Injection moulding shops need a small part removal gripper: a tool that a take-out robot carries into the open mould to lift out the moulding and its sprue, and then lets go of them separately. Shops order it from an automation supplier's catalogue. It arrives set for one moulding, and the shop's own setter resets it with hand tools when the mould changes.

It fits the coupling half already on the robot. That half is Ø50 mm, with a Ø36 mm pilot ring 2 mm high, a Ø11 mm stud with six 3.5 mm locking balls, a Ø4 mm pin 21.5 mm from the axis, and six air passages on a 23 mm circle. The robot switches vacuum or compressed air to each passage. There is no electrical supply.

The maker has general machining, sheet metal, moulding and assembly shops, and regular suppliers of castings, forgings, profiles, rubber, springs, printed parts, heat treatment, plating and standard components.

| Need | Target or limit |
|---|---|
| Volume | 300 a year |
| Moulding | 0.3 kg, up to 160 °C |
| Robot acceleration | 20 m/s² on top of gravity, any direction |
| Safety factor on holding the moulding | at least 2 |
| Sprue | 0.05 kg, 3 to 5 mm thick |
| Supply | vacuum 0.6 bar below atmosphere; air 6 bar, at most 8 |
| Spacing of outer holding points | settable, 70 to 100 mm by 100 to 115 mm |
| Height of each holding point | settable over 15 mm; gives 8 mm on landing |
| Sprue grip point | settable over 20 mm in each of three directions |
| Pull between coupling and frame | 200 N |
| Size as delivered, with hoses | 180 × 180 mm in plan |
| Depth over everything, at any setting | 150 mm |
| Mass | at most 1 kg |
| Duty | 1 million picks a year |

The designer's answer:

**1. What the moulding asks of the grip**

The moulding pulls with 0.3 × (9.8 + 20) = 8.9 N. Sideways, only friction holds it. With a factor of 2 and an assumed friction of 0.5, the vacuum must press with 8.9 × 2 / 0.5 = 36 N.

The worst pull is slanted, 4 N off the cups and 8 N sideways. It needs 2 × (4 + 8 / 0.5) = 40 N. Four cups with a 14.4 mm lip bore would give 4 × 163 mm² × 0.06 N/mm² = 39 N: enough sideways, but a factor of only 1.95 on the slant. I make the lip bore 16 mm, which gives 4 × 201 × 0.06 = 48 N, a fifth to spare for the assumed friction. The factor is then 2.4 on the slant and 2.7 sideways. Three such cups would reach only 1.8 on the slant. Four cups also suit a rectangular pattern. They are silicone, which bears 200 °C.

**2. A frame that a setter can move**

A milled plate for a 100 × 115 mm pattern, say 120 × 135 × 8 mm, weighs 350 g and fits one moulding. I choose an H of three 20 × 20 × 130 mm slotted aluminium extrusions, estimated at 180 g together.

The crossbars pass under the spine. Butting them against its sides would save 23 mm of depth, but would cut each in two, and the halves would have to be set and squared separately. A grooved connector at each crossing keeps the bars square, with a 3 mm web between them.

Each cup clamp lies on its crossbar, and its head hangs beside the bar, with the plunger's bore 17 mm from the bar's centre. Cup spacing is 56 to 113 mm along the crossbars and 90 to 132 mm across them. The two smallest values exclude each other, since the hose elbows would then meet the coupling's plate.

**3. Cups that land softly**

Bellows alone give about 5 mm by estimate, and 8 mm is needed. Each cup therefore hangs on a spring plunger with 9 mm of stroke.

- **Air path.** A fixed port in the sleeve would need a sliding seal, whose drag would compete with a light spring. The rod is hollow instead, and the hose elbow rides on its head.
- **Spring.** It has 0.4 mm wire and a rate of 0.13 N/mm. Compressed by 14.5 mm at rest and 23.5 mm at full stroke, it pushes with 1.9 to 3.1 N.
- **Guides.** Two bronze bushes sit at the ends of a 22 mm sleeve. The play is 0.12 mm below and 0.10 mm above, because pressing and clamping both close the bushes.
- **Sleeve.** It is 7075 with a 1.6 mm wall over the spring room, since a clamp squeezes it.

**4. A sprue gripper inside its own shank**

The sprue needs 0.05 × 29.8 = 1.5 N. It is too thin for a cup, so two toothed jaws take it.

A separate cylinder behind the jaws would lengthen the gripper. I put a Ø7.5 mm bore inside the Ø10 mm shank that the clamp holds. At 6 bar the piston gives 0.6 × 44.2 = 26.5 N.

A 40° wedge spreads rollers on the jaw tails. After 1.5 N of seal drag and roller friction worth about 4°, each roller gets 25 / (2 sin 24°) ≈ 31 N on a 9.9 mm lever. Less the opening spring's 80 N·mm at half travel, that leaves about 14 N per jaw, 16 mm from the pivot. With friction of 0.2 the pair holds 5.6 N.

The cylinder is single-acting, because its front opens into the jaw slot: a second air chamber would need an end wall and a rod seal there. The spring between the jaws (10 N open, 14 N shut) opens them and returns the piston with at least 4 N before friction.

**5. Reaching the sprue**

The gripper sits in a cross clamp on a Ø10 mm tube, which a long slotted clamp holds beside the spine. At the delivered cup spacing, and in one direction at a time, the grip point moves 28 mm along the spine, 32 mm across it and 23 mm in height. It also turns.

**6. Meeting the robot**

A Ø50 × 15 mm aluminium disc takes the pilot ring, pin and passages. The nominal sizes match the brief; clearances for ring and stud are still to be set. The locking balls would dent aluminium, so they wedge under a 45° race in a hardened steel bush that bears on a shoulder in the disc.

A 4 mm plate joins disc and spine. At 200 N each half of the plate carries 100 N × 15 mm on a section of 41.4 × 4²/6 = 110 mm³, which gives 14 MPa.

**7. Air lines**

Four of the six ports carry fittings. On the other two, fittings would foul the plate's screw heads. Each front cup has its own line, the rear cups share one through a tee, and the gripper has the fourth. The 4 mm polyurethane tubes are cut after setting, with slack for the stroke.

**8. Making 300 a year**

- **Profile:** extruded and sawn.
- **Connectors, clamps, jaws:** milled from 6061. Shank bores are reamed, and the clamps are slit last.
- **Plate:** laser cut, with its pilot hole reamed.
- **Sleeves, bushes, rods, heads, nipples, arm, piston:** turned. Rod and sleeve each have both running or seating diameters cut in one chucking.
- **Disc, gripper body, rear cap:** turned and milled.
- **Lock bush, wedge, rollers:** 100Cr6, hardened and ground.
- **Cups (1,200 a year):** compression moulded. **End caps (1,800):** injection moulded in PA6.
- **Bought:** screws, slot nuts, dowels, seals, fittings, tee and tube clips. The springs are coiled from wire.

**9. Assembly and service**

1. Build each plunger, pinch it in its clamp at 2 N·m and add the elbow.
2. Build the gripper and pinch it and the arm in the cross clamp.
3. Press the lock bush into the disc and screw on the plate.
4. Screw the connectors to the crossbars, centred.
5. Fit the long clamp and arm to the spine, then the crossbars, then the plate with the disc.
6. Add fittings, cup clamps, tee, clips and tubes, then test for leaks.

A cup pulls off its barb by hand. A plunger slides out of its clamp once its elbow is off.

**10. Check against the brief**

| Target | Verdict |
|---|---|
| 300 a year | suits these processes; not costed |
| 0.3 kg at 20 m/s², factor 2 | met along the cups' axis (5.4 if they share the load evenly); sideways 2.7 and on a slant 2.4 by working, to be tested on oily mouldings |
| 160 °C | cups met by material; gripper to be tested |
| Sprue 0.05 kg, 3 to 5 mm | opening met (6.7 mm at the grip point); hold to be tested |
| 6 bar, at most 8 | cylinder wall met: 0.8 × 8.5 / (2 × 0.73) = 4.7 MPa at its rear thread, for pressure alone (7075-T6 yields at about 500 MPa); the cross clamp's squeeze on this wall must be worked out before release; joints to be leak tested |
| Vacuum 0.6 bar | cup force worked at this value; leakage to be tested |
| Holding points 70–100 × 100–115 mm | met: 56–113 × 90–132 mm |
| Height 15 mm, give 8 mm | met: 18 and 9 mm |
| Sprue point 20 mm each way | met at the delivered cup spacing: 28, 32 and 23 mm, one at a time; not all together, since the front crossbar stops the arm from rising when the long clamp is fully forward, so the buyer must name the points needed; missed by sliding alone with the cup rows 100 mm apart, where 10 mm is left along the spine; turning the arm 15° adds 40 × sin 15° = 10 mm, with the jaws askew by as much |
| 200 N pull | met: about 14 MPa in the plate, which yields at about 275 MPa, and roughly 100 N on each of the two M4 screws nearest the disc, which hold the plate to the spine (proof load about 5 kN in class 8.8) |
| 180 × 180 mm | met: about 150 × 155 mm |
| Depth 150 mm | met: 110 mm at full stroke as delivered, 128 mm with a plunger set highest |
| 1 kg | about 0.8 kg by estimate; to be weighed |
| 1 million picks a year | to be tested |

Trade-offs, and what stays open:

- The elbows rise about 10 mm above the coupling face at full stroke, and more when a plunger is set higher. The robot's wrist must clear them; the buyer has yet to give its outline.
- When the robot's acceleration and gravity both press the moulding toward the tool, it pushes each plunger with 8.9 / 4 = 2.2 N. That exceeds the 1.9 N preload, and the plunger's own mass adds to it, so the moulding can sink by several millimetres. Unless the buyer can allow that, the plunger spring needs more preload.
- If air fails, the jaws open and drop the sprue. If vacuum fails, the moulding falls. A leak at one rear cup weakens both, and the front two alone give a factor of at best 1.2 on the slant; a flow-check valve in each rear branch, not in the model yet, would part them. A non-return valve ahead of the robot's valve must keep the jaws shut, for a time to be tested, and a closed guard round the robot's path must catch whatever still falls.
- The piston's forward stop is only 1.6 mm² of ledge, at 17 MPa with 6 bar and 22 MPa with 8 bar. Acetal yields at about 65 MPa; wear there belongs in the duty test.
- Pinch screws need a torque key. A sleeve set highest is estimated to yield at 2.7 N·m.
- The plate covers the screws that hold the crossbars sideways, so these are centred first. The arm's pinch screw faces the front crossbar and needs a ball-end key.
- The plate lies flat on the spine without a key, so it is squared by hand.

To the buyer: the non-return valve and the guard are not part of the tool, and both must be in place before the robot carries anything. Neither is confirmed yet.

design.py (build123d, millimetres) builds the pieces and their assembly, and ends with product, the parts list, where each made piece names the folder of its shop programs. Its other words: bodies: what moves as one, the first standing still; joins: how the copies of a body hold; joints: a tree, each at 0 in the pose drawn; stops: copies that meet at the end of a range; followers: pushed along until they touch; springs: their two ends; cables: drawn only; order: each copy with the way it comes from, and how far; show: about six seconds of the product at work; stands: false if it is held, hung or bolted down; mounted: what a wall, door or bench holds; part_of: the larger machine; carries: the load of its use; yearly: how many are made in a year; spec: the ratings, loads, sizes and flows of such a product; drives: what moves each axis; tools: tool points with their payload; tolerances: datums, sizes and fits that matter, by piece. Part 1 of 2:

FILE: design.py
"""Take-out tool for injection moulding: an H frame of slotted extrusions under the tool half of a
quick-change coupling, four spring plungers with bellows cups, and a pneumatic sprue gripper."""

from math import cos, radians, sin, tan

from build123d import *


# ---------------------------------------------------------------- standard sizes
CAP_SCREW = {4: (7, 3), 5: (8.5, 4), 6: (10, 5)}  # ISO 4762: head diameter and key; the head is d high
PITCH = {3: 0.5, 4: 0.7, 5: 0.8, 6: 1.0}
TAP_DRILL = {3: 2.5, 4: 3.3, 5: 4.2, 6: 5.0}
CLEARANCE = {4: 4.5, 5: 5.5, 6: 6.4}
DRILL_POINT = 140  # carbide drills
LEAD_IN = 0.4  # chamfer on mouths and shaft ends
EDGE = 0.2  # chamfer on thin-walled turned pieces
PLAY = 0.03  # comes off a shaft that slides in a reamed bore
PRESS = 0.03  # goes onto a shaft that is pressed in
PIN_FIT = 0.02  # comes off the reamed hole for a pressed dowel
RELIEF = 2  # pitches of relief between a thread and its shoulder
PORT = 5  # every air port is M5
TUBE_D = 4

# ---------------------------------------------------------------- frame
BAR, BAR_LENGTH, BAR_CORNER = 20, 130, 2  # 20 x 20 extrusion with slot 6
SLOT, SLOT_LIP = 6, 1.8
SLOT_ROOM, SLOT_DEPTH, BAR_WEB, BAR_CORE, SLOT_RADIUS = 11.5, 6.5, 1.5, 4.2, 0.4
CAP_T, CAP_EDGE = 3, 0.8
CAP_WALL, CAP_RIM, CAP_ROOT, CAP_DRAFT = 1.6, 1.1, 0.4, 1
CAP_PEG_D, CAP_PEG_CORE, CAP_PEG_LENGTH, CAP_PEG_SLIT = 3.9, 2.1, 8, 1
CAP_RIB_D, CAP_RIB_GRIP = 0.8, 0.5  # four ribs stand over the core by twice the scatter of mould and die
CAP_LUG_W, CAP_LUG_T, CAP_LUG_LENGTH, CAP_LUG_PITCH = 11.2, 1, 2.5, 14.8  # two lugs in the slots keep the cap square
NUT_NECK, NUT_W, NUT_TOP, NUT_SHOULDER, NUT_FLOOR, NUT_END = 5.8, 10, 0.4, 3.4, 5.6, 4.5  # slot 6 nut
CONNECTOR, CONNECTOR_CORNER, CONNECTOR_GROOVE, CONNECTOR_WEB, CONNECTOR_SCREW = 40, 6, 3.5, 3, 15
CONNECTOR_T = CONNECTOR_WEB + 2 * CONNECTOR_GROOVE
GROOVE_W = BAR + 0.2
PLATE_W, PLATE_L, PLATE_T, PLATE_CORNER, PLATE_PILOT = 50, 90, 4, 2, 10
PLATE_HOLE, PLATE_NUT_Y, PLATE_PAIR = 4.3, 35, (-5, 5)  # M4, fine series of ISO 273
PLATE_SCREWS = [side * PLATE_NUT_Y + y for side in (-1, 1) for y in PLATE_PAIR]
DISC_SCREWS = 30  # side of the square of four M4

# ---------------------------------------------------------------- coupling, tool half
DISC_D, DISC_H, RECESS_D, RECESS_DEPTH, LOCK_MOUTH = 50, 15, 36, 2, 12
PORT_ANGLES = (30, 90, 150, 210, 270, 330)
FITTED_ANGLES = (30, 150, 210, 330)  # the two ports over the plate's screws stay empty
PORT_Z = DISC_H / 2
PORT_SEAT_D, PORT_SEAT_DEPTH, PORT_THREAD = 8, 0.4, 8
PASSAGE_R, PASSAGE_D = 11.5, 3
FACE_SEAL_BORE, FACE_SEAL_CORD, FACE_SEAL_DEPTH = 3.5, 1.5, 1.2  # O-ring 3.5 x 1.5
FACE_SEAL_D = FACE_SEAL_BORE + 2 * FACE_SEAL_CORD - 0.2  # tight enough to keep the ring when the tool is off
DISC_THREAD, DISC_DRILLED = 7.2, 8.6
CLOCK_D, CLOCK_R, CLOCK_ANGLE, CLOCK_DEPTH = 4, 21.5, 120, 6  # takes the robot half's ISO 2338 h8 pin
PLUG_SCREW_Z, PLUG_THREAD, PLUG_DRILLED = (3.5, 9.5), 8, 9
LOCK_D, LOCK_H, LOCK_LIFT, LOCK_SPIGOT, LOCK_DRAIN, LOCK_CORNER = 16, 10, 0.1, 3, 6, 1
LOCK_BORE, LOCK_GROOVE_D, LOCK_GROOVE_Z, RACE_ANGLE = 11, 14, (2.5, 6), 45  # for the robot half's stud with six 3.5 mm balls

# ---------------------------------------------------------------- clamps for 10 mm shanks
SHANK, CLAMP_W, SLIT, CLAMP_CORNER = 10, 16, 1.5, 2
PINCH, PINCH_OFFSET, CLAMP_NOSE = 6, 10, 15  # M6 screw and the clamp's end, from the bore
CLAMP_SCREWS = 8  # pitch of the two M4 in the double slot nut
CLAMP_REACH, CLAMP_TAIL, CLAMP_ARM_T, CLAMP_HEAD_T, CLAMP_SLOT = 17, 9, 6, 12, 7
CLAMP_STEP = GROOVE_W / 2
LONG_REACH, LONG_T, LONG_SLOT_END = 43, 14, 28
LONG_TAIL, LONG_SLOT_START = 11, -4
CROSS_OFFSET, CROSS_PINCH, CROSS_NOSE, CROSS_CORNER = 11.5, 9, 14, 3
WASHER_BORE, WASHER_D, WASHER_T = 6.4, 10, 0.7
ARM_LENGTH, ARM_BORE = 45, 6

# ---------------------------------------------------------------- spring plunger and cup
SLEEVE_L, STROKE, ROD_D = 22, 9, 6.5
FOOT_D, FOOT_L, FOOT_AF, HEAD_AF, HEAD_L, HEAD_CHAMFER = 8.5, 8, 7, 8, 18, 0.8
STEM_D, STEM_PILOT, STEM_THREAD, STEM_THREAD_L, ROD_GUIDED = 5, 4, 4, 6, 3
ROD_PLAY, STEM_PLAY = 0.12, 0.1  # the bushes close as they are pressed in, and again as the clamp pinches the sleeve
ROD_BORE, ROD_WIDE_BORE, ROD_WIDE_DEPTH = 2, 2.5, 27  # vacuum passage
FOOT_THREAD, FOOT_DRILLED, HEAD_STEM_THREAD, HEAD_PORT_THREAD, HEAD_PORT_DRILLED = 7.2, 8.5, 11.1, 5, 6.4
HEAD_MOUTH, STEM_RUN_OUT = 4.2, 1.2  # the head's mouth clears the stem's run-out
LOWER_BUSH_D, LOWER_BUSH_L, UPPER_BUSH_D, UPPER_BUSH_L, BUSH_LEAD_IN = 8, 4, 6.5, 2.2, 0.3
SLEEVE_ROOM, SLEEVE_LIP, SLEEVE_MOUTH = 6.7, 0.8, 5.5  # the room is narrow, to leave a thick wall under the clamp
PLUNGER_WIRE, PLUNGER_SPRING_D, PLUNGER_COILS, PLUNGER_FREE = 0.4, 6.2, 10, 30.5  # music wire, EN 15800 grade 1; 1.9 to 3.1 N; it runs free in the lower bush
UPPER_BUSH_Z = SLEEVE_L - SLEEVE_LIP - UPPER_BUSH_L
PLUNGER_FITTED = UPPER_BUSH_Z - ROD_GUIDED
ROD_STEP = FOOT_L + STROKE + ROD_GUIDED
ROD_SHOULDER = FOOT_L + STROKE + SLEEVE_L + STEM_PILOT
ROD_L = ROD_SHOULDER + STEM_THREAD_L
NIPPLE_THREAD_L, NIPPLE_AF, NIPPLE_HEX_T, NIPPLE_BORE = 6, 8, 3, 2.2
NIPPLE_NECK_D, BARB_D, BARB_L, BARB_TIP_D = 4.2, 5.2, 2.5, 3.8
CUP_H, CUP_NECK_D, CUP_NECK_L, CUP_FOLD_D, CUP_FOLD_Z = 20, 9.5, 6.5, 17, 8.5
CUP_WAIST_D, CUP_WAIST_Z, CUP_LIP_D, CUP_WAIST_R, CUP_FOLD_R = 11, 3.6, 17.6, 0.8, 2.4  # the lip's bore is 16
CUP_WALL, CUP_LIP_T, CUP_BORE = 1.1, 0.8, 3.7  # the neck is stretched 14% on the nipple

# ---------------------------------------------------------------- sprue gripper: x from the pivot toward the tips
GRIPPER_W, GRIPPER_T, GRIPPER_BACK, GRIPPER_CORNER, GRIPPER_SHANK_L, PIVOT_D = 19, 10, 14, 2.5, 17, 4
JAW_T, JAW_TIP_T, JAW_LENGTH, JAW_TIP_W, JAW_BACK, JAW_SWING, JAW_ROOT = 6, 4.4, 27, 2.2, 8.5, 12, 10.5
JAW_SLOT, JAW_SLOT_FLOOR = JAW_T + 0.2, 12.5
TEETH, TOOTH_PITCH, TOOTH_DEPTH, FIRST_TOOTH = 10, 1.5, 0.55, 11.6
JAW_INSIDE, JAW_LUG_R, JAW_LUG_T, JAW_BORE, JAW_RADIUS = 3.5, 3.2, 2.95, 4.05, 1.6
ROLLER_AT, ROLLER_D, ROLLER_W, ROLLER_BORE, ROLLER_PIN = (-9.6, 2.6), 4, 2.4, 2.15, 2
FORK_R, FORK_W, FORK_FLOOR = 1.8, 2.6, 5
JAW_SPRING_X, JAW_POCKET_D, JAW_POCKET_FLOOR = 5.7, 4.8, 7.7
JAW_WIRE, JAW_SPRING_D, JAW_COILS, JAW_FREE = 0.6, 4.5, 15.5, 22.5  # music wire; 10 N open, 14 N shut, 580 to 870 MPa
CYLINDER_D, CYLINDER_END, AIR_BAR = 7.5, 11.4, 6
REAR_THREAD, REAR_PITCH, REAR_THREAD_L, REAR_TAPPED, REAR_FLANGE_T, REAR_AF = 8.5, 0.5, 3.5, 4.3, 1.5, 9  # the thread's core lets the seal pass
PISTON_STROKE, PISTON_PLAY, PISTON_SOCKET = 6, 0.15, 6.5  # the play leaves room for heat and for the clamp's squeeze on the shank
WEDGE_ANGLE, WEDGE_D, WEDGE_TIP_T, WEDGE_STEM_D, WEDGE_STEM_L, WEDGE_PRESS, WEDGE_ROOT = 20, 7, 1, 3, 5.8, 0.05, 0.5
SEAL_GROOVE_D, SEAL_W, SEAL_GROOVE_W, SEAL_LAND, SEAL_LIP = 4.9, 2, 2.4, 3.2, 0.2  # lip seal 7.5 x 4.9 x 2
SHANK_END = -GRIPPER_BACK - GRIPPER_SHANK_L
REAR_SEAT = SHANK_END + REAR_FLANGE_T
PISTON_REST = REAR_SEAT + REAR_THREAD_L
PISTON_L = -CYLINDER_END - PISTON_REST - PISTON_STROKE  # it bottoms just before the teeth meet

# ---------------------------------------------------------------- push-in fittings, M5 to 4 mm tube
FITTING_THREAD_L, FITTING_BORE, FITTING_COLLAR_D, RING_NECK, RING_T = 3.5, 2.4, 7.4, 0.8, 1.5
MINI_FITTING = dict(af=8, hex_l=5.5, body_d=7.8, length=12, ring_d=9)
LARGE_FITTING = dict(af=10, hex_l=8, body_d=9.6, length=13.5, ring_d=12)
FITTING_COLLAR_T, FITTING_SOCKET = 0.6, 9
ELBOW_COLLAR_T, ELBOW_AF, ELBOW_HEX_L, ELBOW_D, ELBOW_Z, ELBOW_L = 2, 11, 8.5, 9.5, 16.5, 13
ELBOW_SLEEVE_D, ELBOW_SLEEVE_L, ELBOW_RING_D = 9, 3, 9.6
ELBOW_SPIGOT_D, ELBOW_SPIGOT_Z = 6, 4
TEE_D, TEE_STANDOFF, TEE_ARM = 8.5, 6, 12  # plug-in run tee
CLIP_L, CLIP_W, CLIP_FOOT, CLIP_WALL, CLIP_EYE, CLIP_GAP = 5.6, 10, 9, 1.2, 4.2, 3.2  # quarter-turn tube clip for slot 6

# ---------------------------------------------------------------- the tool as it is set
CROSSBAR_Y = {"front": -45, "rear": 39}
CUP_X = {"front": 40, "rear": 45}
LONG_CLAMP_Y, ARM_TURN = -6, -12
CLIP_X = (-30, 55)  # on the rear crossbar's inner face
SLEEVE_SUNK, GRIPPER_Z, GRIPPER_OUT = 2, 23, 0.5  # heights and depths in the clamps
FOOT_Z = CUP_H + NIPPLE_HEX_T
SLEEVE_Z = FOOT_Z + FOOT_L + STROKE
CROSSBAR_TOP = SLEEVE_Z + SLEEVE_L + SLEEVE_SUNK - CLAMP_ARM_T
SPINE_BOTTOM = CROSSBAR_TOP + CONNECTOR_WEB
SPINE_TOP = SPINE_BOTTOM + BAR
DISC_Z = SPINE_TOP + PLATE_T

FROM_BASE = (Align.CENTER, Align.CENTER, Align.MIN)
FROM_TOP = (Align.CENTER, Align.CENTER, Align.MAX)


def turn(point, degrees):
    """A point of the plane, turned about the origin."""
    c, s = cos(radians(degrees)), sin(radians(degrees))
    return point[0] * c - point[1] * s, point[0] * s + point[1] * c


def point_depth(d):
    return d / 2 / tan(radians(DRILL_POINT / 2))


def half_section(points):
    """The half section of a round piece, from (diameter, z) corners."""
    with BuildSketch(Plane.XZ, mode=Mode.PRIVATE) as sketch:
        with BuildLine():
            Polyline([(d / 2, z) for d, z in points], close=True)
        make_face()
    return sketch.sketch


def step(d, z0, z1, start=0, end=0):
    """The corners of one diameter from z0 to z1, with a chamfer at either end (negative in a bore)."""
    first = [(d - 2 * start, z0), (d, z0 + abs(start))] if start else [(d, z0)]
    return first + ([(d, z1 - abs(end)), (d - 2 * end, z1)] if end else [(d, z1)])


def stud(d, pitch, length):
    """The corners of a threaded stud that stands on z = 0, with its relief."""
    return step(round(d - 1.4 * pitch, 1), 0, RELIEF * pitch) + step(d, RELIEF * pitch, length, end=0.7 * pitch)


def blind_hole(d, depth, thread=0, thread_depth=0):
    """The solid of a drilled hole that goes down from z = 0, with its thread and its drill point."""
    mouth = [(thread, 0), (thread, -thread_depth), (d, -thread_depth)] if thread else [(d, 0)]
    with BuildPart(mode=Mode.PRIVATE) as hole:
        revolve(half_section([(0, 0), *mouth, (d, -depth), (0, -depth - point_depth(d))]), Axis.Z)
    return hole.part


def shank_bore(length):
    """A clamp's 10 mm bore about z, centred, with a lead-in at each end."""
    with BuildPart(mode=Mode.PRIVATE) as bore:
        revolve(half_section([(0, -length / 2), *step(SHANK, -length / 2, length / 2, -LEAD_IN, -LEAD_IN), (0, length / 2)]), Axis.Z)
    return bore.part


def pinch_hole():
    """The pinch screw's hole about z, centred on the slit: clear above it, tapped below."""
    with BuildPart(mode=Mode.PRIVATE) as hole:
        Cylinder(CLEARANCE[PINCH] / 2, CLAMP_W / 2, align=FROM_BASE)
        Cylinder(PINCH / 2, CLAMP_W / 2, align=FROM_TOP)
    return hole.part


# ================================================================ frame
def bar_section():
    """The extrusion's section: four T slots round a hollow core."""
    half, slant = BAR / 2, BAR_WEB / 2 / sin(radians(45))
    side = [(SLOT / 2, half + 1), (SLOT / 2, half - SLOT_LIP), (SLOT_ROOM / 2, half - SLOT_LIP),
            (SLOT_ROOM / 2, SLOT_ROOM / 2 + slant), (half - SLOT_DEPTH - slant, half - SLOT_DEPTH)]
    with BuildSketch(mode=Mode.PRIVATE) as section:
        Rectangle(BAR, BAR)
        with PolarLocations(0, 4):
            Polygon(*[(-x, y) for x, y in side], *reversed(side), align=None, mode=Mode.SUBTRACT)
        corners = section.vertices().sort_by_distance((0, 0, 0))
        fillet(corners[:-4], SLOT_RADIUS)
        fillet(section.vertices().sort_by_distance((0, 0, 0))[-4:], BAR_CORNER)
        Circle(BAR_CORE / 2, mode=Mode.SUBTRACT)
    return section.sketch


def make_frame_extrusion():
    with BuildPart() as bar:
        extrude(bar_section(), BAR_LENGTH / 2, both=True)
    return bar.part


def cap_skin():
    with BuildPart(mode=Mode.PRIVATE) as skin:
        with BuildSketch():
            RectangleRounded(BAR, BAR, BAR_CORNER)
        extrude(amount=CAP_T, taper=CAP_DRAFT)
        fillet(skin.edges().group_by(Axis.Z)[-1], CAP_EDGE)
    return skin.part


def peg_rib(tip, root):
    with BuildPart(mode=Mode.PRIVATE) as rib:
        revolve(half_section([(0, tip), (CAP_RIB_D / 4, tip), (CAP_RIB_D, tip + 1), (CAP_RIB_D, root), (0, root)]), Axis.Z)
    return rib.part


def make_end_cap():
    """Seats on z = 0; the split, ribbed peg springs shut as it is pressed into the extrusion's core."""
    hollow, rib_r = CAP_T - CAP_WALL, (BAR_CORE + CAP_RIB_GRIP - CAP_RIB_D) / 2
    with BuildPart() as cap:
        add(cap_skin())
        with BuildSketch():
            RectangleRounded(BAR - 2 * CAP_RIM, BAR - 2 * CAP_RIM, BAR_CORNER / 2)
        extrude(amount=hollow, taper=CAP_DRAFT, mode=Mode.SUBTRACT)
        revolve(half_section([(CAP_PEG_CORE + 0.2, -CAP_PEG_LENGTH), (CAP_PEG_D - 0.2, -CAP_PEG_LENGTH), (CAP_PEG_D, hollow), (CAP_PEG_CORE, hollow)]), Axis.Z)
        with BuildSketch(Plane.XY.offset(hollow)):
            with GridLocations(CAP_LUG_PITCH, 0, 2, 1):
                Rectangle(CAP_LUG_T, CAP_LUG_W)
        extrude(amount=-hollow - CAP_LUG_LENGTH, taper=CAP_DRAFT)
        fillet(cap.edges().filter_by_position(Axis.Z, hollow - 0.01, hollow + 0.01), CAP_ROOT)
        with PolarLocations(rib_r, 4, start_angle=45):
            add(peg_rib(1 - CAP_PEG_LENGTH, hollow))
        with BuildSketch(Plane.YZ):
            with Locations((0, hollow - CAP_ROOT - 0.1 - CAP_PEG_LENGTH)):
                SlotOverall(2 * CAP_PEG_LENGTH, CAP_PEG_SLIT, rotation=90)
        extrude(amount=CAP_PEG_D, both=True, mode=Mode.SUBTRACT)
    return cap.part


def connector_outline():
    with BuildSketch(mode=Mode.PRIVATE) as outline:
        Rectangle(CONNECTOR, CONNECTOR)
        chamfer(outline.vertices(), CONNECTOR_CORNER)
    return outline.sketch


def make_cross_connector():
    """The spine lies in the upper groove, along y, and a crossbar in the lower one, along x."""
    w, floor, top = GROOVE_W / 2, CONNECTOR_WEB / 2, CONNECTOR_T / 2
    groove = [(w, floor), (w, top - LEAD_IN), (w + LEAD_IN, top)]
    with BuildPart() as connector:
        extrude(connector_outline(), top, both=True)
        for plane in (Plane.XZ, Plane(origin=(0, 0, 0), x_dir=(0, 1, 0), z_dir=(-1, 0, 0))):
            with BuildSketch(plane):
                Polygon(*groove, *[(-x, y) for x, y in reversed(groove)], align=None)
            extrude(amount=CONNECTOR / 2, both=True, mode=Mode.SUBTRACT)
        with PolarLocations(CONNECTOR_SCREW, 4):
            Hole(CLEARANCE[5] / 2)
    return connector.part


DISC_SCREW_PLACES = [(x * DISC_SCREWS / 2, y * DISC_SCREWS / 2) for x, y in ((1, 1), (-1, 1), (-1, -1), (1, -1))]


def plate_outline():
    with BuildSketch(mode=Mode.PRIVATE) as outline:
        RectangleRounded(PLATE_W, PLATE_L, PLATE_CORNER)
    return outline.sketch


def make_adapter_plate():
    with BuildPart() as plate:
        extrude(plate_outline(), PLATE_T)
        with Locations((0, 0, PLATE_T)):
            CounterSinkHole(PLATE_PILOT / 2, PLATE_PILOT / 2 + LEAD_IN, counter_sink_angle=90)
        with Locations(*DISC_SCREW_PLACES, *[(0, y) for y in PLATE_SCREWS]):
            Hole(PLATE_HOLE / 2)
    return plate.part


# ================================================================ coupling
DISC_FLOOR = DISC_H - RECESS_DEPTH
PORT_SEAT_R = DISC_D / 2 - PORT_SEAT_DEPTH
PORT_DRILLED = PORT_SEAT_R - PASSAGE_R + PASSAGE_D / 2
PASSAGE_DEPTH = DISC_FLOOR - PORT_Z
DISC_OUTSIDE = step(DISC_D, 0, DISC_H, LEAD_IN, LEAD_IN)
DISC_INSIDE = [*step(LOCK_D, 0, LOCK_H, start=-LEAD_IN), *step(LOCK_MOUTH, LOCK_H, DISC_FLOOR, end=-LEAD_IN),
               *step(RECESS_D, DISC_FLOOR, DISC_H, end=-LEAD_IN)]


def radial(angle, r, z):
    """A place on the disc's rim, its z pointing outward."""
    return Rot(0, 0, angle) * Pos(r, 0, z) * Rot(0, 90, 0)


def make_coupling_disc():
    with BuildPart() as disc:
        revolve(half_section(DISC_OUTSIDE + DISC_INSIDE[::-1]), Axis.Z)
        with Locations(*[radial(angle, PORT_SEAT_R, PORT_Z) for angle in PORT_ANGLES]):
            Cylinder(PORT_SEAT_D / 2, 1, align=FROM_BASE, mode=Mode.SUBTRACT)
            add(blind_hole(TAP_DRILL[PORT], PORT_DRILLED, PORT, PORT_THREAD), mode=Mode.SUBTRACT)
        with Locations(*[(*turn((PASSAGE_R, 0), angle), DISC_FLOOR) for angle in PORT_ANGLES]):
            CounterBoreHole(PASSAGE_D / 2, FACE_SEAL_D / 2, FACE_SEAL_DEPTH, PASSAGE_DEPTH)
        with Locations(*[Pos(x, y) * Rot(180, 0, 0) for x, y in DISC_SCREW_PLACES]):
            add(blind_hole(TAP_DRILL[4], DISC_DRILLED, 4, DISC_THREAD), mode=Mode.SUBTRACT)
        with Locations((*turn((CLOCK_R, 0), CLOCK_ANGLE), DISC_H)):
            add(blind_hole(CLOCK_D, CLOCK_DEPTH), mode=Mode.SUBTRACT)
            CounterSinkHole(CLOCK_D / 2, CLOCK_D / 2 + LEAD_IN, CLOCK_DEPTH, counter_sink_angle=90)
        with Locations(*[radial(180, DISC_D / 2, z) for z in PLUG_SCREW_Z]):
            add(blind_hole(TAP_DRILL[3], PLUG_DRILLED, 3, PLUG_THREAD), mode=Mode.SUBTRACT)
    return disc.part


LOCK_OUTSIDE = [*step(PLATE_PILOT - PLAY, -LOCK_SPIGOT, LOCK_LIFT, start=LEAD_IN), *step(LOCK_D + PRESS, LOCK_LIFT, LOCK_H, end=LEAD_IN)]
RACE_TOP = LOCK_GROOVE_Z[1] + (LOCK_GROOVE_D - LOCK_BORE) / 2 / tan(radians(RACE_ANGLE))
LOCK_INSIDE = [*step(LOCK_DRAIN, -LOCK_SPIGOT, LOCK_GROOVE_Z[0]), *step(LOCK_GROOVE_D, *LOCK_GROOVE_Z, start=LOCK_CORNER),
               *step(LOCK_BORE, RACE_TOP, LOCK_H, end=-LEAD_IN)]


def make_lock_bush():
    """The robot half's lock balls wedge under its ground cone, which draws the disc up against the face seals and takes up
    tolerance and wear. Its top bears on a shoulder in the disc; its spigot centres the disc on the plate."""
    with BuildPart() as bush:
        revolve(half_section(LOCK_OUTSIDE + LOCK_INSIDE[::-1]), Axis.Z)
    return bush.part


# ================================================================ clamps and arm
def clamp_outline(reach, tail):
    """A clamp seen from above: its screws at the origin, its bore at x = reach."""
    with BuildSketch(mode=Mode.PRIVATE) as outline:
        with Locations((-tail, 0)):
            Rectangle(tail + reach + CLAMP_NOSE, CLAMP_W, align=(Align.MIN, Align.CENTER))
        fillet(outline.vertices().group_by(Axis.X)[-1], CLAMP_CORNER)
    return outline.sketch


def clamp_slots(start, end):
    with BuildSketch(mode=Mode.PRIVATE) as slots:
        with Locations(*[((start + end) / 2, side * CLAMP_SCREWS / 2) for side in (1, -1)]):
            SlotCenterToCenter(end - start, CLEARANCE[4])
    return slots.sketch


def make_plunger_clamp():
    """Lies on the crossbar at z = 0; its head hangs beside the bar and keeps it square."""
    middle = CLAMP_ARM_T - CLAMP_HEAD_T / 2
    with BuildPart() as clamp:
        extrude(clamp_outline(CLAMP_REACH, CLAMP_TAIL), CLAMP_HEAD_T / 2, both=True)
        with Locations((CLAMP_STEP, 0, 0)):
            Box(BAR, CLAMP_W, CLAMP_HEAD_T, align=(Align.MAX, Align.CENTER, Align.MAX), mode=Mode.SUBTRACT)
        extrude(clamp_slots(-CLAMP_SLOT / 2, CLAMP_SLOT / 2), CLAMP_ARM_T, mode=Mode.SUBTRACT)
        with Locations((CLAMP_REACH, 0, middle)):
            add(shank_bore(CLAMP_HEAD_T), mode=Mode.SUBTRACT)
            Box(CLAMP_NOSE, SLIT, CLAMP_HEAD_T, align=(Align.MIN, Align.CENTER, Align.CENTER), mode=Mode.SUBTRACT)
        with Locations(Pos(CLAMP_REACH + PINCH_OFFSET, 0, middle) * Rot(-90, 0, 0)):
            add(pinch_hole(), mode=Mode.SUBTRACT)
    return clamp.part


def make_long_clamp():
    with BuildPart() as clamp:
        extrude(clamp_outline(LONG_REACH, LONG_TAIL), LONG_T / 2, both=True)
        extrude(clamp_slots(LONG_SLOT_START, LONG_SLOT_END), LONG_T / 2, both=True, mode=Mode.SUBTRACT)
        with Locations((LONG_REACH, 0, 0)):
            add(shank_bore(LONG_T), mode=Mode.SUBTRACT)
            Box(CLAMP_NOSE, SLIT, LONG_T, align=(Align.MIN, Align.CENTER, Align.CENTER), mode=Mode.SUBTRACT)
        with Locations(Pos(LONG_REACH + PINCH_OFFSET, 0, 0) * Rot(90, 0, 0)):
            add(pinch_hole(), mode=Mode.SUBTRACT)
    return clamp.part


def cross_outline():
    with BuildSketch(mode=Mode.PRIVATE) as outline:
        with Locations((CROSS_OFFSET / 2, 0)):
            Rectangle(CROSS_OFFSET + 2 * CROSS_NOSE, CLAMP_W)
        fillet(outline.vertices().group_by(Axis.X)[-1], CROSS_CORNER)
    return outline.sketch


def make_cross_clamp():
    """The arm's bore lies along z at the origin, the gripper's along y, further out on x."""
    with BuildPart() as clamp:
        extrude(cross_outline(), CLAMP_W / 2, both=True)
        fillet(clamp.edges().filter_by(Axis.Y).group_by(Axis.X)[0], CROSS_CORNER)
        add(shank_bore(CLAMP_W), mode=Mode.SUBTRACT)
        Box(CROSS_NOSE, SLIT, CLAMP_W, align=(Align.MAX, Align.CENTER, Align.CENTER), mode=Mode.SUBTRACT)
        with Locations(Pos(-CROSS_PINCH, 0, 0) * Rot(-90, 0, 0)):
            add(pinch_hole(), mode=Mode.SUBTRACT)
        with Locations(Pos(CROSS_OFFSET, 0, 0) * Rot(90, 0, 0)):
            add(shank_bore(CLAMP_W), mode=Mode.SUBTRACT)
            Box(CROSS_NOSE, SLIT, CLAMP_W, align=(Align.MIN, Align.CENTER, Align.CENTER), mode=Mode.SUBTRACT)
        with Locations((CROSS_OFFSET + CROSS_PINCH, 0, 0)):
            add(pinch_hole(), mode=Mode.SUBTRACT)
    return clamp.part


ARM_OUTSIDE = step(SHANK - PLAY, 0, ARM_LENGTH, LEAD_IN, LEAD_IN)


def make_gripper_arm():
    with BuildPart() as arm:
        revolve(half_section(ARM_OUTSIDE + step(ARM_BORE, 0, ARM_LENGTH)[::-1]), Axis.Z)
    return arm.part


# ================================================================ spring plunger
SLEEVE_OUTSIDE = step(SHANK - PLAY, 0, SLEEVE_L, EDGE, LEAD_IN)
SLEEVE_INSIDE = [*step(LOWER_BUSH_D, 0, LOWER_BUSH_L, start=-EDGE), *step(SLEEVE_ROOM, LOWER_BUSH_L, UPPER_BUSH_Z - EDGE),
                 *step(UPPER_BUSH_D, UPPER_BUSH_Z, SLEEVE_L - SLEEVE_LIP), *step(SLEEVE_MOUTH, SLEEVE_L - SLEEVE_LIP, SLEEVE_L)]


def make_plunger_sleeve():
    with BuildPart() as sleeve:
        revolve(half_section(SLEEVE_OUTSIDE + SLEEVE_INSIDE[::-1]), Axis.Z)
    return sleeve.part


def bush_section(bore, d, length):
    return step(d + PRESS, 0, length, end=BUSH_LEAD_IN), step(bore, 0, length, start=-BUSH_LEAD_IN)


def make_lower_bush():
    outside, inside = bush_section(ROD_D, LOWER_BUSH_D, LOWER_BUSH_L)
    with BuildPart() as bush:
        revolve(half_section(outside + inside[::-1]), Axis.Z)
    return bush.part


def make_upper_bush():
    outside, inside = bush_section(STEM_D, UPPER_BUSH_D, UPPER_BUSH_L)
    with BuildPart() as bush:
        revolve(half_section(outside + inside[::-1]), Axis.Z)
    return bush.part


ROD_OUTSIDE = [*step(FOOT_D, 0, FOOT_L, LEAD_IN, EDGE), *step(ROD_D - ROD_PLAY, FOOT_L, ROD_STEP, end=0.1),
               *step(STEM_D - STEM_PLAY, ROD_STEP, ROD_SHOULDER), *step(STEM_THREAD, ROD_SHOULDER, ROD_L, end=LEAD_IN)]


def make_plunger_rod():
    """Hollow, for the vacuum. The nipple goes into its foot, which a spanner holds by two flats, and the head onto its stem."""
    with BuildPart() as rod:
        revolve(half_section([(0, 0), *ROD_OUTSIDE, (0, ROD_L)]), Axis.Z)
        with GridLocations(0, FOOT_AF + 2, 1, 2):
            Box(FOOT_D, 2, FOOT_L, align=FROM_BASE, mode=Mode.SUBTRACT)
        Hole(ROD_BORE / 2)
        with Locations(Rot(180, 0, 0)):
            add(blind_hole(TAP_DRILL[PORT], FOOT_DRILLED, PORT, FOOT_THREAD), mode=Mode.SUBTRACT)
            add(blind_hole(ROD_WIDE_BORE, ROD_WIDE_DEPTH), mode=Mode.SUBTRACT)
    return rod.part


HEAD_CORNERS = round(HEAD_AF / cos(radians(30)) + 0.2, 1)
HEAD_OUTSIDE = step(HEAD_CORNERS, 0, HEAD_L, HEAD_CHAMFER, HEAD_CHAMFER)
HEAD_SEAT = step(STEM_D, 0, STEM_PILOT, start=-BUSH_LEAD_IN) + step(HEAD_MOUTH, STEM_PILOT, STEM_PILOT + STEM_RUN_OUT)


def make_plunger_head():
    """Carries the elbow and stops the rod on the sleeve. A spanner on its hexagon takes the elbow's torque, and its mouth fits
    over the plain stem, which keeps bending out of the thread; anaerobic compound on both locks it and keeps it airtight."""
    with BuildPart() as head:
        with BuildSketch():
            RegularPolygon(HEAD_AF / 2, 6, major_radius=False)
        extrude(amount=HEAD_L)
        revolve(half_section([(0, 0), *HEAD_OUTSIDE, (0, HEAD_L)]), Axis.Z, mode=Mode.INTERSECT)
        Hole(TAP_DRILL[STEM_THREAD] / 2)
        Cylinder(STEM_THREAD / 2, HEAD_STEM_THREAD, align=FROM_BASE, mode=Mode.SUBTRACT)
        revolve(half_section([(0, 0), *HEAD_SEAT, (0, HEAD_SEAT[-1][1])]), Axis.Z, mode=Mode.SUBTRACT)
        with Locations((0, 0, HEAD_L)):
            add(blind_hole(TAP_DRILL[PORT], HEAD_PORT_DRILLED, PORT, HEAD_PORT_THREAD), mode=Mode.SUBTRACT)
    return head.part


def coil_spring(d, wire, length):
    with BuildPart() as spring:
        Cylinder(d / 2, length, align=FROM_BASE)
        Hole(d / 2 - wire)
    return spring.part


def make_plunger_spring():
    return coil_spring(PLUNGER_SPRING_D, PLUNGER_WIRE, PLUNGER_FITTED)


NIPPLE_END = -NIPPLE_HEX_T - CUP_NECK_L - BARB_L
NIPPLE_STUD = stud(PORT, PITCH[PORT], NIPPLE_THREAD_L)
NIPPLE_BARB = [(BARB_TIP_D, NIPPLE_END), (BARB_D, NIPPLE_END + BARB_L - 0.5), (BARB_D, NIPPLE_END + BARB_L),
               *step(NIPPLE_NECK_D, NIPPLE_END + BARB_L, -NIPPLE_HEX_T)]


def make_cup_nipple():
    """Seats on z = 0, with thread sealant; the cup's neck is stretched over the barb."""
    with BuildPart() as nipple:
        with BuildSketch():
            RegularPolygon(NIPPLE_AF / 2, 6, major_radius=False)
        extrude(amount=-NIPPLE_HEX_T)
        revolve(half_section([(0, NIPPLE_END), *NIPPLE_BARB, *NIPPLE_STUD, (0, NIPPLE_THREAD_L)]), Axis.Z)
        Hole(NIPPLE_BORE / 2)
    return nipple.part


def cup_line(inside):
    """One skin of the bellows, from the lip up to the top of the neck, in (radius, z)."""
    neck_z, wall = CUP_H - CUP_NECK_L, CUP_WALL * inside
    lip, waist, fold = CUP_LIP_D / 2, CUP_WAIST_D / 2 - 0.4 - 1.5 * wall, CUP_FOLD_D / 2 + 1.1 - 1.5 * wall
    with BuildLine(mode=Mode.PRIVATE) as line:
        if inside:
            FilletPolyline((lip - CUP_LIP_T, 0), (waist, CUP_WAIST_Z), (fold, CUP_FOLD_Z), (BARB_D / 2 + 0.4, neck_z - 0.8), radius=[CUP_WAIST_R + CUP_WALL, CUP_FOLD_R - CUP_WALL])
            Polyline((BARB_D / 2 + 0.4, neck_z - 0.8), (BARB_D / 2 + 0.4, neck_z), (CUP_BORE / 2, neck_z), (CUP_BORE / 2, CUP_H))
        else:
            Line((lip, 0), (lip, CUP_LIP_T / 2))
            FilletPolyline((lip, CUP_LIP_T / 2), (waist, CUP_WAIST_Z), (fold, CUP_FOLD_Z), (CUP_NECK_D / 2, neck_z - 0.5),
                           (CUP_NECK_D / 2, CUP_H - LEAD_IN), radius=[CUP_WAIST_R, CUP_FOLD_R, CUP_WAIST_R])
            Line((CUP_NECK_D / 2, CUP_H - LEAD_IN), (CUP_NECK_D / 2 - LEAD_IN, CUP_H))
    return line.line


def make_suction_cup():
    """Bellows cup with one and a half folds, 60 Shore A."""
    with BuildPart() as cup:
        with BuildSketch(Plane.XZ):
            with BuildLine():
                add(cup_line(inside=False))
                add(cup_line(inside=True))
                Line((CUP_LIP_D / 2, 0), (CUP_LIP_D / 2 - CUP_LIP_T, 0))
                Line((CUP_NECK_D / 2 - LEAD_IN, CUP_H), (CUP_BORE / 2, CUP_H))
            make_face()
        revolve(axis=Axis.Z)
    return cup.part


# ================================================================ sprue gripper
PISTON_FORCE = AIR_BAR / 10 * 3.14 * CYLINDER_D**2 / 4
SHANK_OUTSIDE = step(SHANK - PLAY, REAR_SEAT, -GRIPPER_BACK, start=EDGE)
REAR_CORE, CYLINDER_MOUTH = REAR_THREAD - REAR_PITCH, REAR_SEAT + REAR_TAPPED + 0.8
CYLINDER = [(REAR_CORE, REAR_SEAT), (REAR_CORE, CYLINDER_MOUTH), *step(CYLINDER_D, CYLINDER_MOUTH + LEAD_IN, -CYLINDER_END)]


def gripper_outline():
    """The head seen along the pivot: round about it in front, square behind."""
    with BuildSketch(mode=Mode.PRIVATE) as outline:
        Rectangle(GRIPPER_BACK, GRIPPER_W, align=(Align.MAX, Align.CENTER))
        fillet(outline.vertices().group_by(Axis.X)[0], GRIPPER_CORNER)
        Circle(GRIPPER_W / 2)
    return outline.sketch


def make_gripper_body():
    """The pivot pin slides through the upper cheek and the jaws, and is pressed only into the lower cheek, which lies on the
    anvil: no press force crosses the jaw slot."""
    with BuildPart() as body:
        extrude(gripper_outline(), GRIPPER_T / 2, both=True)
        revolve(Rot(0, 90, 0) * half_section([(0, REAR_SEAT), *SHANK_OUTSIDE, (0, -GRIPPER_BACK)]), Axis.X)
        with Locations((-JAW_SLOT_FLOOR, 0, 0)):
            Box(JAW_LENGTH, GRIPPER_W, JAW_SLOT, align=(Align.MIN, Align.CENTER, Align.CENTER), mode=Mode.SUBTRACT)
        revolve(Rot(0, 90, 0) * half_section([(0, REAR_SEAT), *CYLINDER, (0, -CYLINDER_END)]), Axis.X, mode=Mode.SUBTRACT)
        with Locations(Plane.YZ.offset(REAR_SEAT)):
            Cylinder(REAR_THREAD / 2, REAR_TAPPED, align=FROM_BASE, mode=Mode.SUBTRACT)
        Hole((PIVOT_D - PIN_FIT) / 2)
        with Locations((0, 0, GRIPPER_T / 2)):
            CounterSinkHole((PIVOT_D + PLAY) / 2, PIVOT_D / 2 + LEAD_IN, GRIPPER_T / 2, counter_sink_angle=90)
    return body.part


REAR_OUTSIDE = [*step(SHANK - 0.1, -REAR_FLANGE_T, 0, start=LEAD_IN), *stud(REAR_THREAD, REAR_PITCH, REAR_THREAD_L)]


def make_rear_cap():
    """Closes the cylinder, tightened by two flats, with thread sealant; carries the air port and stops the piston."""
    with BuildPart() as cap:
        revolve(half_section(REAR_OUTSIDE + step(PORT, -REAR_FLANGE_T, REAR_THREAD_L)[::-1]), Axis.Z)
        with GridLocations(0, REAR_AF + 2, 1, 2):
            Box(SHANK, 2, REAR_FLANGE_T, align=FROM_TOP, mode=Mode.SUBTRACT)
    return cap.part


PISTON_D = CYLINDER_D - PISTON_PLAY
PISTON_OUTSIDE = step(PISTON_D, 0, PISTON_L, LEAD_IN, EDGE)


def make_gripper_piston():
    """Acetal, so that its two lands guide the wedge without scoring the bore. Bore, seal, rollers and pivot are greased."""
    with BuildPart() as piston:
        revolve(half_section([(0, 0), *PISTON_OUTSIDE, (0, PISTON_L)]), Axis.Z)
        groove = step(SEAL_GROOVE_D, SEAL_LAND, SEAL_LAND + SEAL_GROOVE_W) + step(CYLINDER_D, SEAL_LAND, SEAL_LAND + SEAL_GROOVE_W)[::-1]
        revolve(half_section(groove), Axis.Z, mode=Mode.SUBTRACT)
        with Locations((0, 0, PISTON_L)):
            add(blind_hole(WEDGE_STEM_D, PISTON_SOCKET), mode=Mode.SUBTRACT)
            CounterSinkHole(WEDGE_STEM_D / 2, WEDGE_STEM_D / 2 + WEDGE_ROOT, PISTON_SOCKET, counter_sink_angle=90)
    return piston.part


WEDGE_BASE, WEDGE_SLOPE = PISTON_REST + PISTON_L, tan(radians(WEDGE_ANGLE))
WEDGE_APEX = ROLLER_AT[0] + (ROLLER_AT[1] * cos(radians(WEDGE_ANGLE)) - ROLLER_D / 2) / sin(radians(WEDGE_ANGLE)) - WEDGE_BASE  # its faces touch both rollers
WEDGE_L = WEDGE_APEX - WEDGE_TIP_T / 2 / WEDGE_SLOPE
WEDGE_OUTSIDE = [*step(WEDGE_STEM_D + WEDGE_PRESS, -WEDGE_STEM_L, 0, start=LEAD_IN), *step(WEDGE_D, 0, WEDGE_L)]


def make_gripper_wedge():
    """Along x from its shoulder. Air drives its two ground faces between the rollers on the jaw tails, which closes the tips.
    Each roller bears on a line, at 540 MPa; two flats run between the body's cheeks and keep the wedge square."""
    with BuildPart() as wedge:
        revolve(Rot(0, 90, 0) * half_section([(0, -WEDGE_STEM_L), *WEDGE_OUTSIDE, (0, WEDGE_L)]), Axis.X)
        fillet(wedge.edges().filter_by_position(Axis.X, -0.01, 0.01).filter_by(GeomType.CIRCLE).sort_by(SortBy.RADIUS)[0], WEDGE_ROOT)
        with BuildSketch(Plane.XZ):
            Polygon((-WEDGE_STEM_L, 0), (WEDGE_APEX, 0), (-WEDGE_STEM_L, (WEDGE_APEX + WEDGE_STEM_L) * WEDGE_SLOPE), align=None)
            mirror(about=Plane.XZ)
        extrude(amount=JAW_T / 2, both=True, mode=Mode.INTERSECT)
    return wedge.part


JAW_TIP, JAW_HEEL = turn((JAW_LENGTH, 0), JAW_SWING), turn((JAW_ROOT, 0), JAW_SWING)
JAW_TAIL = ROLLER_AT[0] - FORK_R
TOOTH_ROOTS = [(x, x * tan(radians(JAW_SWING)) + TOOTH_DEPTH) for x in (FIRST_TOOTH + k * TOOTH_PITCH for k in range(TEETH))]
FORK_END = ROLLER_AT[0] + ROLLER_D + 0.5


def jaw_outline(lug):
    """The open jaw seen along its pivot, with or without the lug that reaches round the pivot."""
    boss = (ROLLER_AT[0] + FORK_R * cos(radians(45)), ROLLER_AT[1] - FORK_R * sin(radians(45)))
    ramp = (boss[0] + JAW_INSIDE - boss[1], JAW_INSIDE)
    knee = (JAW_HEEL[0] - JAW_INSIDE + JAW_HEEL[1], JAW_INSIDE)
    with BuildSketch(mode=Mode.PRIVATE) as outline:
        Polygon((JAW_TAIL, ROLLER_AT[1]), boss, ramp, knee, JAW_HEEL, JAW_TIP, turn((JAW_LENGTH, JAW_TIP_W), JAW_SWING),
                (JAW_ROOT, JAW_BACK), (JAW_TAIL, JAW_BACK), align=None)
        with Locations(ROLLER_AT):
            Circle(FORK_R)
        if lug:
            Circle(JAW_LUG_R)
            Rectangle(2 * JAW_LUG_R, JAW_INSIDE, align=(Align.CENTER, Align.MIN))
        fillet([v for v in outline.vertices() if abs(v.Y - JAW_INSIDE) < 1e-6 or (v.X < 0 and v.Y > JAW_BACK - 1e-6)], JAW_RADIUS)
    return outline.sketch


def make_gripper_jaw():
    """Drawn open. Both jaws are this piece, one turned over, so that their lugs lap on the pivot."""
    with BuildPart() as jaw:
        extrude(jaw_outline(lug=False), JAW_T / 2, both=True)
        extrude(Pos(0, 0, -JAW_T / 2) * jaw_outline(lug=True), JAW_LUG_T)
        with BuildSketch(Plane.XZ):
            Polygon((JAW_ROOT, JAW_T / 2), (JAW_LENGTH, JAW_TIP_T / 2), (JAW_LENGTH, JAW_T / 2), align=None)
            mirror(about=Plane.XZ)
        extrude(amount=-JAW_BACK - 1, mode=Mode.SUBTRACT)
        with BuildSketch():
            with Locations(*TOOTH_ROOTS):
                Polygon((0, 0), (-1, -1), (1, -1), align=None)
        extrude(amount=JAW_T / 2, both=True, mode=Mode.SUBTRACT)
        with BuildSketch(Plane.XZ):
            with Locations((JAW_TAIL, 0)):
                SlotOverall(2 * (FORK_END - JAW_TAIL), FORK_W)
        extrude(amount=-FORK_FLOOR, mode=Mode.SUBTRACT)
        with BuildSketch(Plane.XZ):
            with Locations((JAW_SPRING_X, 0)):
                Circle(JAW_POCKET_D / 2)
        extrude(amount=-JAW_POCKET_FLOOR, mode=Mode.SUBTRACT)
        Hole(JAW_BORE / 2)
        with Locations(ROLLER_AT):
            Hole(ROLLER_PIN / 2)
    return jaw.part


def make_jaw_roller():
    with BuildPart() as roller:
        Cylinder(ROLLER_D / 2, ROLLER_W)
        Hole(ROLLER_BORE / 2)
    return roller.part


def make_jaw_spring():
    return coil_spring(JAW_SPRING_D, JAW_WIRE, 2 * JAW_POCKET_FLOOR)


# ================================================================ bought parts
def make_cap_screw(d, length):
    """ISO 4762."""
    head, key = CAP_SCREW[d]
    with BuildPart() as screw:
        revolve(half_section([(0, -length), *step(d, -length, 0, start=min(0.12 * d, 0.6)), *step(head, 0, d, end=0.08 * d), (0, d)]), Axis.Z)
        with BuildSketch(Plane.XY.offset(d)):
            RegularPolygon(key / 2, 6, major_radius=False)
        extrude(amount=-0.55 * d, mode=Mode.SUBTRACT)
    return screw.part


def make_slot_nut(d, places):
    """Slot 6 nut along x; z = 0 is the extrusion's face."""
    side = [(NUT_NECK / 2, -NUT_TOP), (NUT_NECK / 2, -SLOT_LIP), (NUT_W / 2, -SLOT_LIP), (NUT_W / 2, -NUT_SHOULDER),
            (NUT_W / 2 + NUT_SHOULDER - NUT_FLOOR + 0.2, -NUT_FLOOR)]
    with BuildPart() as nut:
        with BuildSketch(Plane.YZ):
            Polygon(*[(-y, z) for y, z in side], *reversed(side), align=None)
        extrude(amount=places[-1] + NUT_END, both=True)
        with Locations(*[(x, 0) for x in places]):
            Hole(d / 2)
    return nut.part


def make_dowel(d, length):
    """ISO 8734."""
    with BuildPart() as pin:
        revolve(half_section([(0, 0), *step(d, 0, length, d / 10, d / 10), (0, length)]), Axis.Z)
    return pin.part


def make_o_ring(bore, cord):
    with BuildPart() as ring:
        Torus((bore + cord) / 2, cord / 2)
    return ring.part


def make_lip_seal():
    """Pneumatic piston seal, drawn free; its lips face the air, toward -z."""
    middle, outer, inner = (CYLINDER_D + SEAL_GROOVE_D) / 2, CYLINDER_D + 2 * SEAL_LIP, SEAL_GROOVE_D - SEAL_LIP
    with BuildPart() as seal:
        revolve(half_section([(SEAL_GROOVE_D, SEAL_W), (SEAL_GROOVE_D, 1.2), (inner, 0.2), (inner + 0.7, 0), (middle - 0.3, 1), (middle + 0.1, 1),
                              (outer - 0.7, 0), (outer, 0.2), (CYLINDER_D - 0.2, 1.2), (CYLINDER_D - 0.3, SEAL_W)]), Axis.Z)
    return seal.part


def make_safety_washer():
    with BuildPart() as washer:
        Cylinder(WASHER_D / 2, WASHER_T, align=FROM_BASE)
        Hole(WASHER_BORE / 2)
    return washer.part


def fitting_stud(collar_t, af, hex_l):
    """The M5 stud of a push-in fitting, with its sealing collar on z = 0 and its hexagon."""
    corners = af / cos(radians(30))
    with BuildPart(mode=Mode.PRIVATE) as hexagon:
        with BuildSketch(Plane.XY.offset(collar_t)):
            RegularPolygon(af / 2, 6, major_radius=False, rotation=30)
        extrude(amount=hex_l)
        revolve(half_section([(0, collar_t), *step(corners + 0.1, collar_t, collar_t + hex_l, 0.8, 0.8), (0, collar_t + hex_l)]), Axis.Z, mode=Mode.INTERSECT)
        revolve(half_section([(0, -FITTING_THREAD_L), *step(PORT, -FITTING_THREAD_L, 0, start=LEAD_IN), *step(FITTING_COLLAR_D, 0, collar_t), (0, collar_t)]), Axis.Z)
    return hexagon.part


def make_straight_fitting(af, hex_l, body_d, length, ring_d):
    with BuildPart() as fitting:
        add(fitting_stud(FITTING_COLLAR_T, af, hex_l))
        with Locations((0, 0, length)):
            Cylinder(body_d / 2, length - hex_l - FITTING_COLLAR_T, align=FROM_TOP)
            Hole(TUBE_D / 2, FITTING_SOCKET)
        Hole(FITTING_BORE / 2)
    return fitting.part


def make_release_ring(d):
    with BuildPart() as ring:
        revolve(half_section([(TUBE_D, 0), *step(0.75 * d, 0, RING_NECK), *step(d, RING_NECK, RING_NECK + RING_T, EDGE, LEAD_IN), (TUBE_D, RING_NECK + RING_T)]), Axis.Z)
    return ring.part


def make_elbow_stud():
    with BuildPart() as base:
        add(fitting_stud(ELBOW_COLLAR_T, ELBOW_AF, ELBOW_HEX_L))
        with Locations((0, 0, ELBOW_SPIGOT_Z)):
            Cylinder(ELBOW_SPIGOT_D / 2, ELBOW_HEX_L, align=FROM_BASE, mode=Mode.SUBTRACT)
        Hole(FITTING_BORE / 2)
    return base.part


def make_elbow_body():
    """Sits tight in its stud and can be turned by hand; the tube leaves along +x."""
    with BuildPart() as elbow:
        with Locations((0, 0, ELBOW_Z)):
            Sphere(ELBOW_D / 2 + 0.05, rotation=(0, 45, 0))
            Cylinder(ELBOW_D / 2 - 0.2, ELBOW_Z - ELBOW_COLLAR_T - ELBOW_HEX_L, align=FROM_TOP)
            Cylinder(ELBOW_D / 2, ELBOW_L, rotation=(0, 90, 0), align=FROM_BASE)
            Cylinder(ELBOW_SPIGOT_D / 2, ELBOW_Z - ELBOW_SPIGOT_Z, align=FROM_TOP)
            Cylinder(FITTING_BORE / 2, ELBOW_Z, align=FROM_TOP, mode=Mode.SUBTRACT)
        with Locations(Pos(ELBOW_L, 0, ELBOW_Z) * Rot(0, 90, 0)):
            Cylinder(TUBE_D / 2, ELBOW_L + FITTING_BORE, align=FROM_TOP, mode=Mode.SUBTRACT)
    return elbow.part


def make_elbow_sleeve():
    with BuildPart() as sleeve:
        Cylinder(ELBOW_SLEEVE_D / 2, ELBOW_SLEEVE_L, align=FROM_BASE)
        Hole(TUBE_D / 2)
    return sleeve.part

def make_run_tee():
    """Its stem is pushed into a fitting below z = 0; one tube leaves along z and one along x."""
    stem = FITTING_SOCKET + RING_NECK + RING_T
    with BuildPart() as tee:
        Cylinder(TUBE_D / 2, 2 * stem)
        with Locations((0, 0, 1)):
            Cylinder(TEE_D / 2, TEE_STANDOFF + TEE_ARM - 1, align=FROM_BASE)
        with Locations(Pos(0, 0, TEE_STANDOFF) * ALONG_X):
            Cylinder(TEE_D / 2 - 0.1, TEE_ARM, align=FROM_BASE)
        with Locations(*TEE_OUTLETS):
            add(make_release_ring(MINI_FITTING["ring_d"]))
            Cylinder(TUBE_D / 2, FITTING_SOCKET, align=FROM_TOP, mode=Mode.SUBTRACT)
            Cylinder(FITTING_BORE / 2 - 0.05, TEE_ARM, align=FROM_TOP, mode=Mode.SUBTRACT)
        Hole(FITTING_BORE / 2)
    return tee.part


def make_tube_clip():
    """z = 0 is the extrusion's face and x runs along it. A quarter turn wedges the foot behind the slot's lips."""
    with BuildPart() as clip:
        with BuildSketch(Plane.YZ):
            Rectangle(CLIP_W, CLIP_WALL, align=(Align.CENTER, Align.MIN))
            Rectangle(TUBE_D, CLIP_EYE, align=(Align.CENTER, Align.MIN))
            with Locations((0, -SLOT_LIP)):
                Rectangle(CLIP_FOOT, CLIP_WALL, align=(Align.CENTER, Align.MAX))
            with Locations((0, CLIP_EYE)):
                Circle(TUBE_D / 2 + CLIP_WALL)
                Circle(TUBE_D / 2, mode=Mode.SUBTRACT)
                Rectangle(CLIP_GAP, TUBE_D, align=(Align.CENTER, Align.MIN), mode=Mode.SUBTRACT)
        extrude(amount=CLIP_L / 2, both=True)
        Cylinder(CLIP_L / 2 - 0.1, SLOT_LIP, align=FROM_TOP)
    return clip.part


# ================================================================ places
FLIP, ALONG_X, ALONG_Y = Rot(180, 0, 0), Rot(0, 90, 0), Rot(0, 0, 90)
SIDES = (-1, 1)
CLAMP_PAIR, CONNECTOR_PAIR = (-CLAMP_SCREWS / 2, CLAMP_SCREWS / 2), (-CONNECTOR_SCREW, CONNECTOR_SCREW)
SPINE = Pos(0, 0, SPINE_BOTTOM + BAR / 2) * Rot(90, 0, 0)
CROSSBARS = [Pos(0, y, CROSSBAR_TOP - BAR / 2) * ALONG_X * ALONG_Y for y in CROSSBAR_Y.values()]
CONNECTORS = [Pos(0, y, CROSSBAR_TOP + CONNECTOR_WEB / 2) for y in CROSSBAR_Y.values()]
CONNECTOR_FACES = [Pos(), FLIP * ALONG_Y]  # two screws go down into the crossbar, two up into the spine
DISC = Pos(0, 0, DISC_Z)
PORTS = [DISC * radial(angle, PORT_SEAT_R, PORT_Z) for angle in FITTED_ANGLES]
PORT_MOUTHS = [port * Pos(0, 0, MINI_FITTING["length"] + RING_NECK + RING_T) for port in PORTS]
TEE = PORT_MOUTHS[0] * ALONG_Y
TEE_OUTLETS = [Pos(0, 0, TEE_STANDOFF) * side * Pos(0, 0, TEE_ARM) for side in (Pos(), ALONG_X)]
TEE_MOUTHS = [TEE * outlet for outlet in TEE_OUTLETS]
CORNERS = [(row, side) for row in CROSSBAR_Y for side in SIDES]
CLAMPS = [Pos(side * CUP_X[row], CROSSBAR_Y[row], CROSSBAR_TOP) * Rot(0, 0, 90 if row == "rear" else -90) for row, side in CORNERS]
PLUNGERS = [Pos(*tuple((clamp * Pos(CLAMP_REACH, 0, 0)).position)[:2]) for clamp in CLAMPS]
ELBOWS = [plunger * Pos(0, 0, SLEEVE_Z + SLEEVE_L + HEAD_L) for plunger in PLUNGERS]
ELBOW_MOUTHS = [elbow * Pos(ELBOW_L, 0, ELBOW_Z) * ALONG_X for elbow in ELBOWS]
LONG_CLAMP = Pos(0, LONG_CLAMP_Y, SPINE_BOTTOM - LONG_T / 2)
CROSS_CLAMP = Pos(LONG_REACH, LONG_CLAMP_Y, GRIPPER_Z) * Rot(0, 0, ARM_TURN - 90)
GRIPPER = CROSS_CLAMP * Pos(CROSS_OFFSET, -CLAMP_W / 2 - GRIPPER_OUT - GRIPPER_BACK, 0) * Rot(0, 0, -90)
JAWS = [GRIPPER, GRIPPER * FLIP]
PISTON = GRIPPER * Pos(PISTON_REST, 0, 0) * ALONG_X
WEDGE = GRIPPER * Pos(WEDGE_BASE, 0, 0) * Rot(90, 0, 0)
GRIPPER_PORT = GRIPPER * Pos(SHANK_END, 0, 0) * Rot(0, -90, 0)
CLIPS = [Pos(x, CROSSBAR_Y["rear"] - BAR / 2, CROSSBAR_TOP - BAR / 2) * Rot(90, 0, 0) for x in CLIP_X]
CROSS_SCREW = CROSS_CLAMP * Pos(CROSS_OFFSET + CROSS_PINCH, 0, CLAMP_W / 2)
PINCH_SCREWS = [*[clamp * Pos(CLAMP_REACH + PINCH_OFFSET, CLAMP_W / 2, 0) * Rot(-90, 0, 0) for clamp in CLAMPS],
                LONG_CLAMP * Pos(LONG_REACH + PINCH_OFFSET, -CLAMP_W / 2, 0) * Rot(90, 0, 0),
                CROSS_CLAMP * Pos(-CROSS_PINCH, CLAMP_W / 2, 0) * Rot(-90, 0, 0), CROSS_SCREW * Pos(0, 0, WASHER_T)]

if __name__ == "__main__":
    extrusion, end_cap, connector, clamp = make_frame_extrusion(), make_end_cap(), make_cross_connector(), make_plunger_clamp()
    sleeve, lower_bush, upper_bush, spring = make_plunger_sleeve(), make_lower_bush(), make_upper_bush(), make_plunger_spring()
    rod, head, nipple, cup = make_plunger_rod(), make_plunger_head(), make_cup_nipple(), make_suction_cup()
    jaw, roller, roller_pin = make_gripper_jaw(), make_jaw_roller(), make_dowel(ROLLER_PIN, JAW_T)
    m4x10, m4x12, m4x20 = make_cap_screw(4, 10), make_cap_screw(4, 12), make_cap_screw(4, 20)
    m5x12, m6x16 = make_cap_screw(5, 12), make_cap_screw(PINCH, 16)
    plate_nut, connector_nut, clamp_nut = make_slot_nut(4, PLATE_PAIR), make_slot_nut(5, CONNECTOR_PAIR), make_slot_nut(4, CLAMP_PAIR)
    face_seal, tube_clip = make_o_ring(FACE_SEAL_BORE, FACE_SEAL_CORD), make_tube_clip()
    fitting, fitting_ring = make_straight_fitting(**MINI_FITTING), make_release_ring(MINI_FITTING["ring_d"])
    elbow_stud, elbow_body, elbow_sleeve, elbow_ring = make_elbow_stud(), make_elbow_body(), make_elbow_sleeve(), make_release_ring(ELBOW_RING_D)
    assembly = Compound(children=[
        *[bar * extrusion for bar in (SPINE, *CROSSBARS)],  # Frame extrusion
        *[bar * end * Pos(0, 0, BAR_LENGTH / 2) * end_cap for bar in (SPINE, *CROSSBARS) for end in (Pos(), FLIP)],  # End cap
        *[place * connector for place in CONNECTORS],  # Cross connector
        *[place * face * Pos(x, 0, CONNECTOR_T / 2) * m5x12 for place in CONNECTORS for face in CONNECTOR_FACES for x in CONNECTOR_PAIR],  # Connector screw
        *[place * face * Pos(0, 0, -CONNECTOR_WEB / 2) * connector_nut for place in CONNECTORS for face in CONNECTOR_FACES],  # Connector nut
        Pos(0, 0, SPINE_TOP) * make_adapter_plate(),  # Adapter plate-1
        *[Pos(0, y, DISC_Z) * m4x10 for y in PLATE_SCREWS],  # Plate screw
        *[Pos(x, y, SPINE_TOP) * FLIP * m4x10 for x, y in DISC_SCREW_PLACES],  # Plate screw
        *[Pos(0, side * PLATE_NUT_Y, SPINE_TOP) * ALONG_Y * plate_nut for side in SIDES],  # Plate nut
        DISC * make_coupling_disc(),  # Coupling disc-1
        DISC * make_lock_bush(),  # Lock bush-1
        *[DISC * Pos(*turn((PASSAGE_R, 0), angle), DISC_FLOOR - FACE_SEAL_DEPTH + FACE_SEAL_CORD / 2) * face_seal for angle in PORT_ANGLES],  # Port O-ring
        *[port * fitting for port in PORTS],  # Port fitting
        *[port * Pos(0, 0, MINI_FITTING["length"]) * fitting_ring for port in PORTS],  # Port fitting ring
        TEE * make_run_tee(),  # Run tee-1
        *[place * tube_clip for place in CLIPS],  # Tube clip
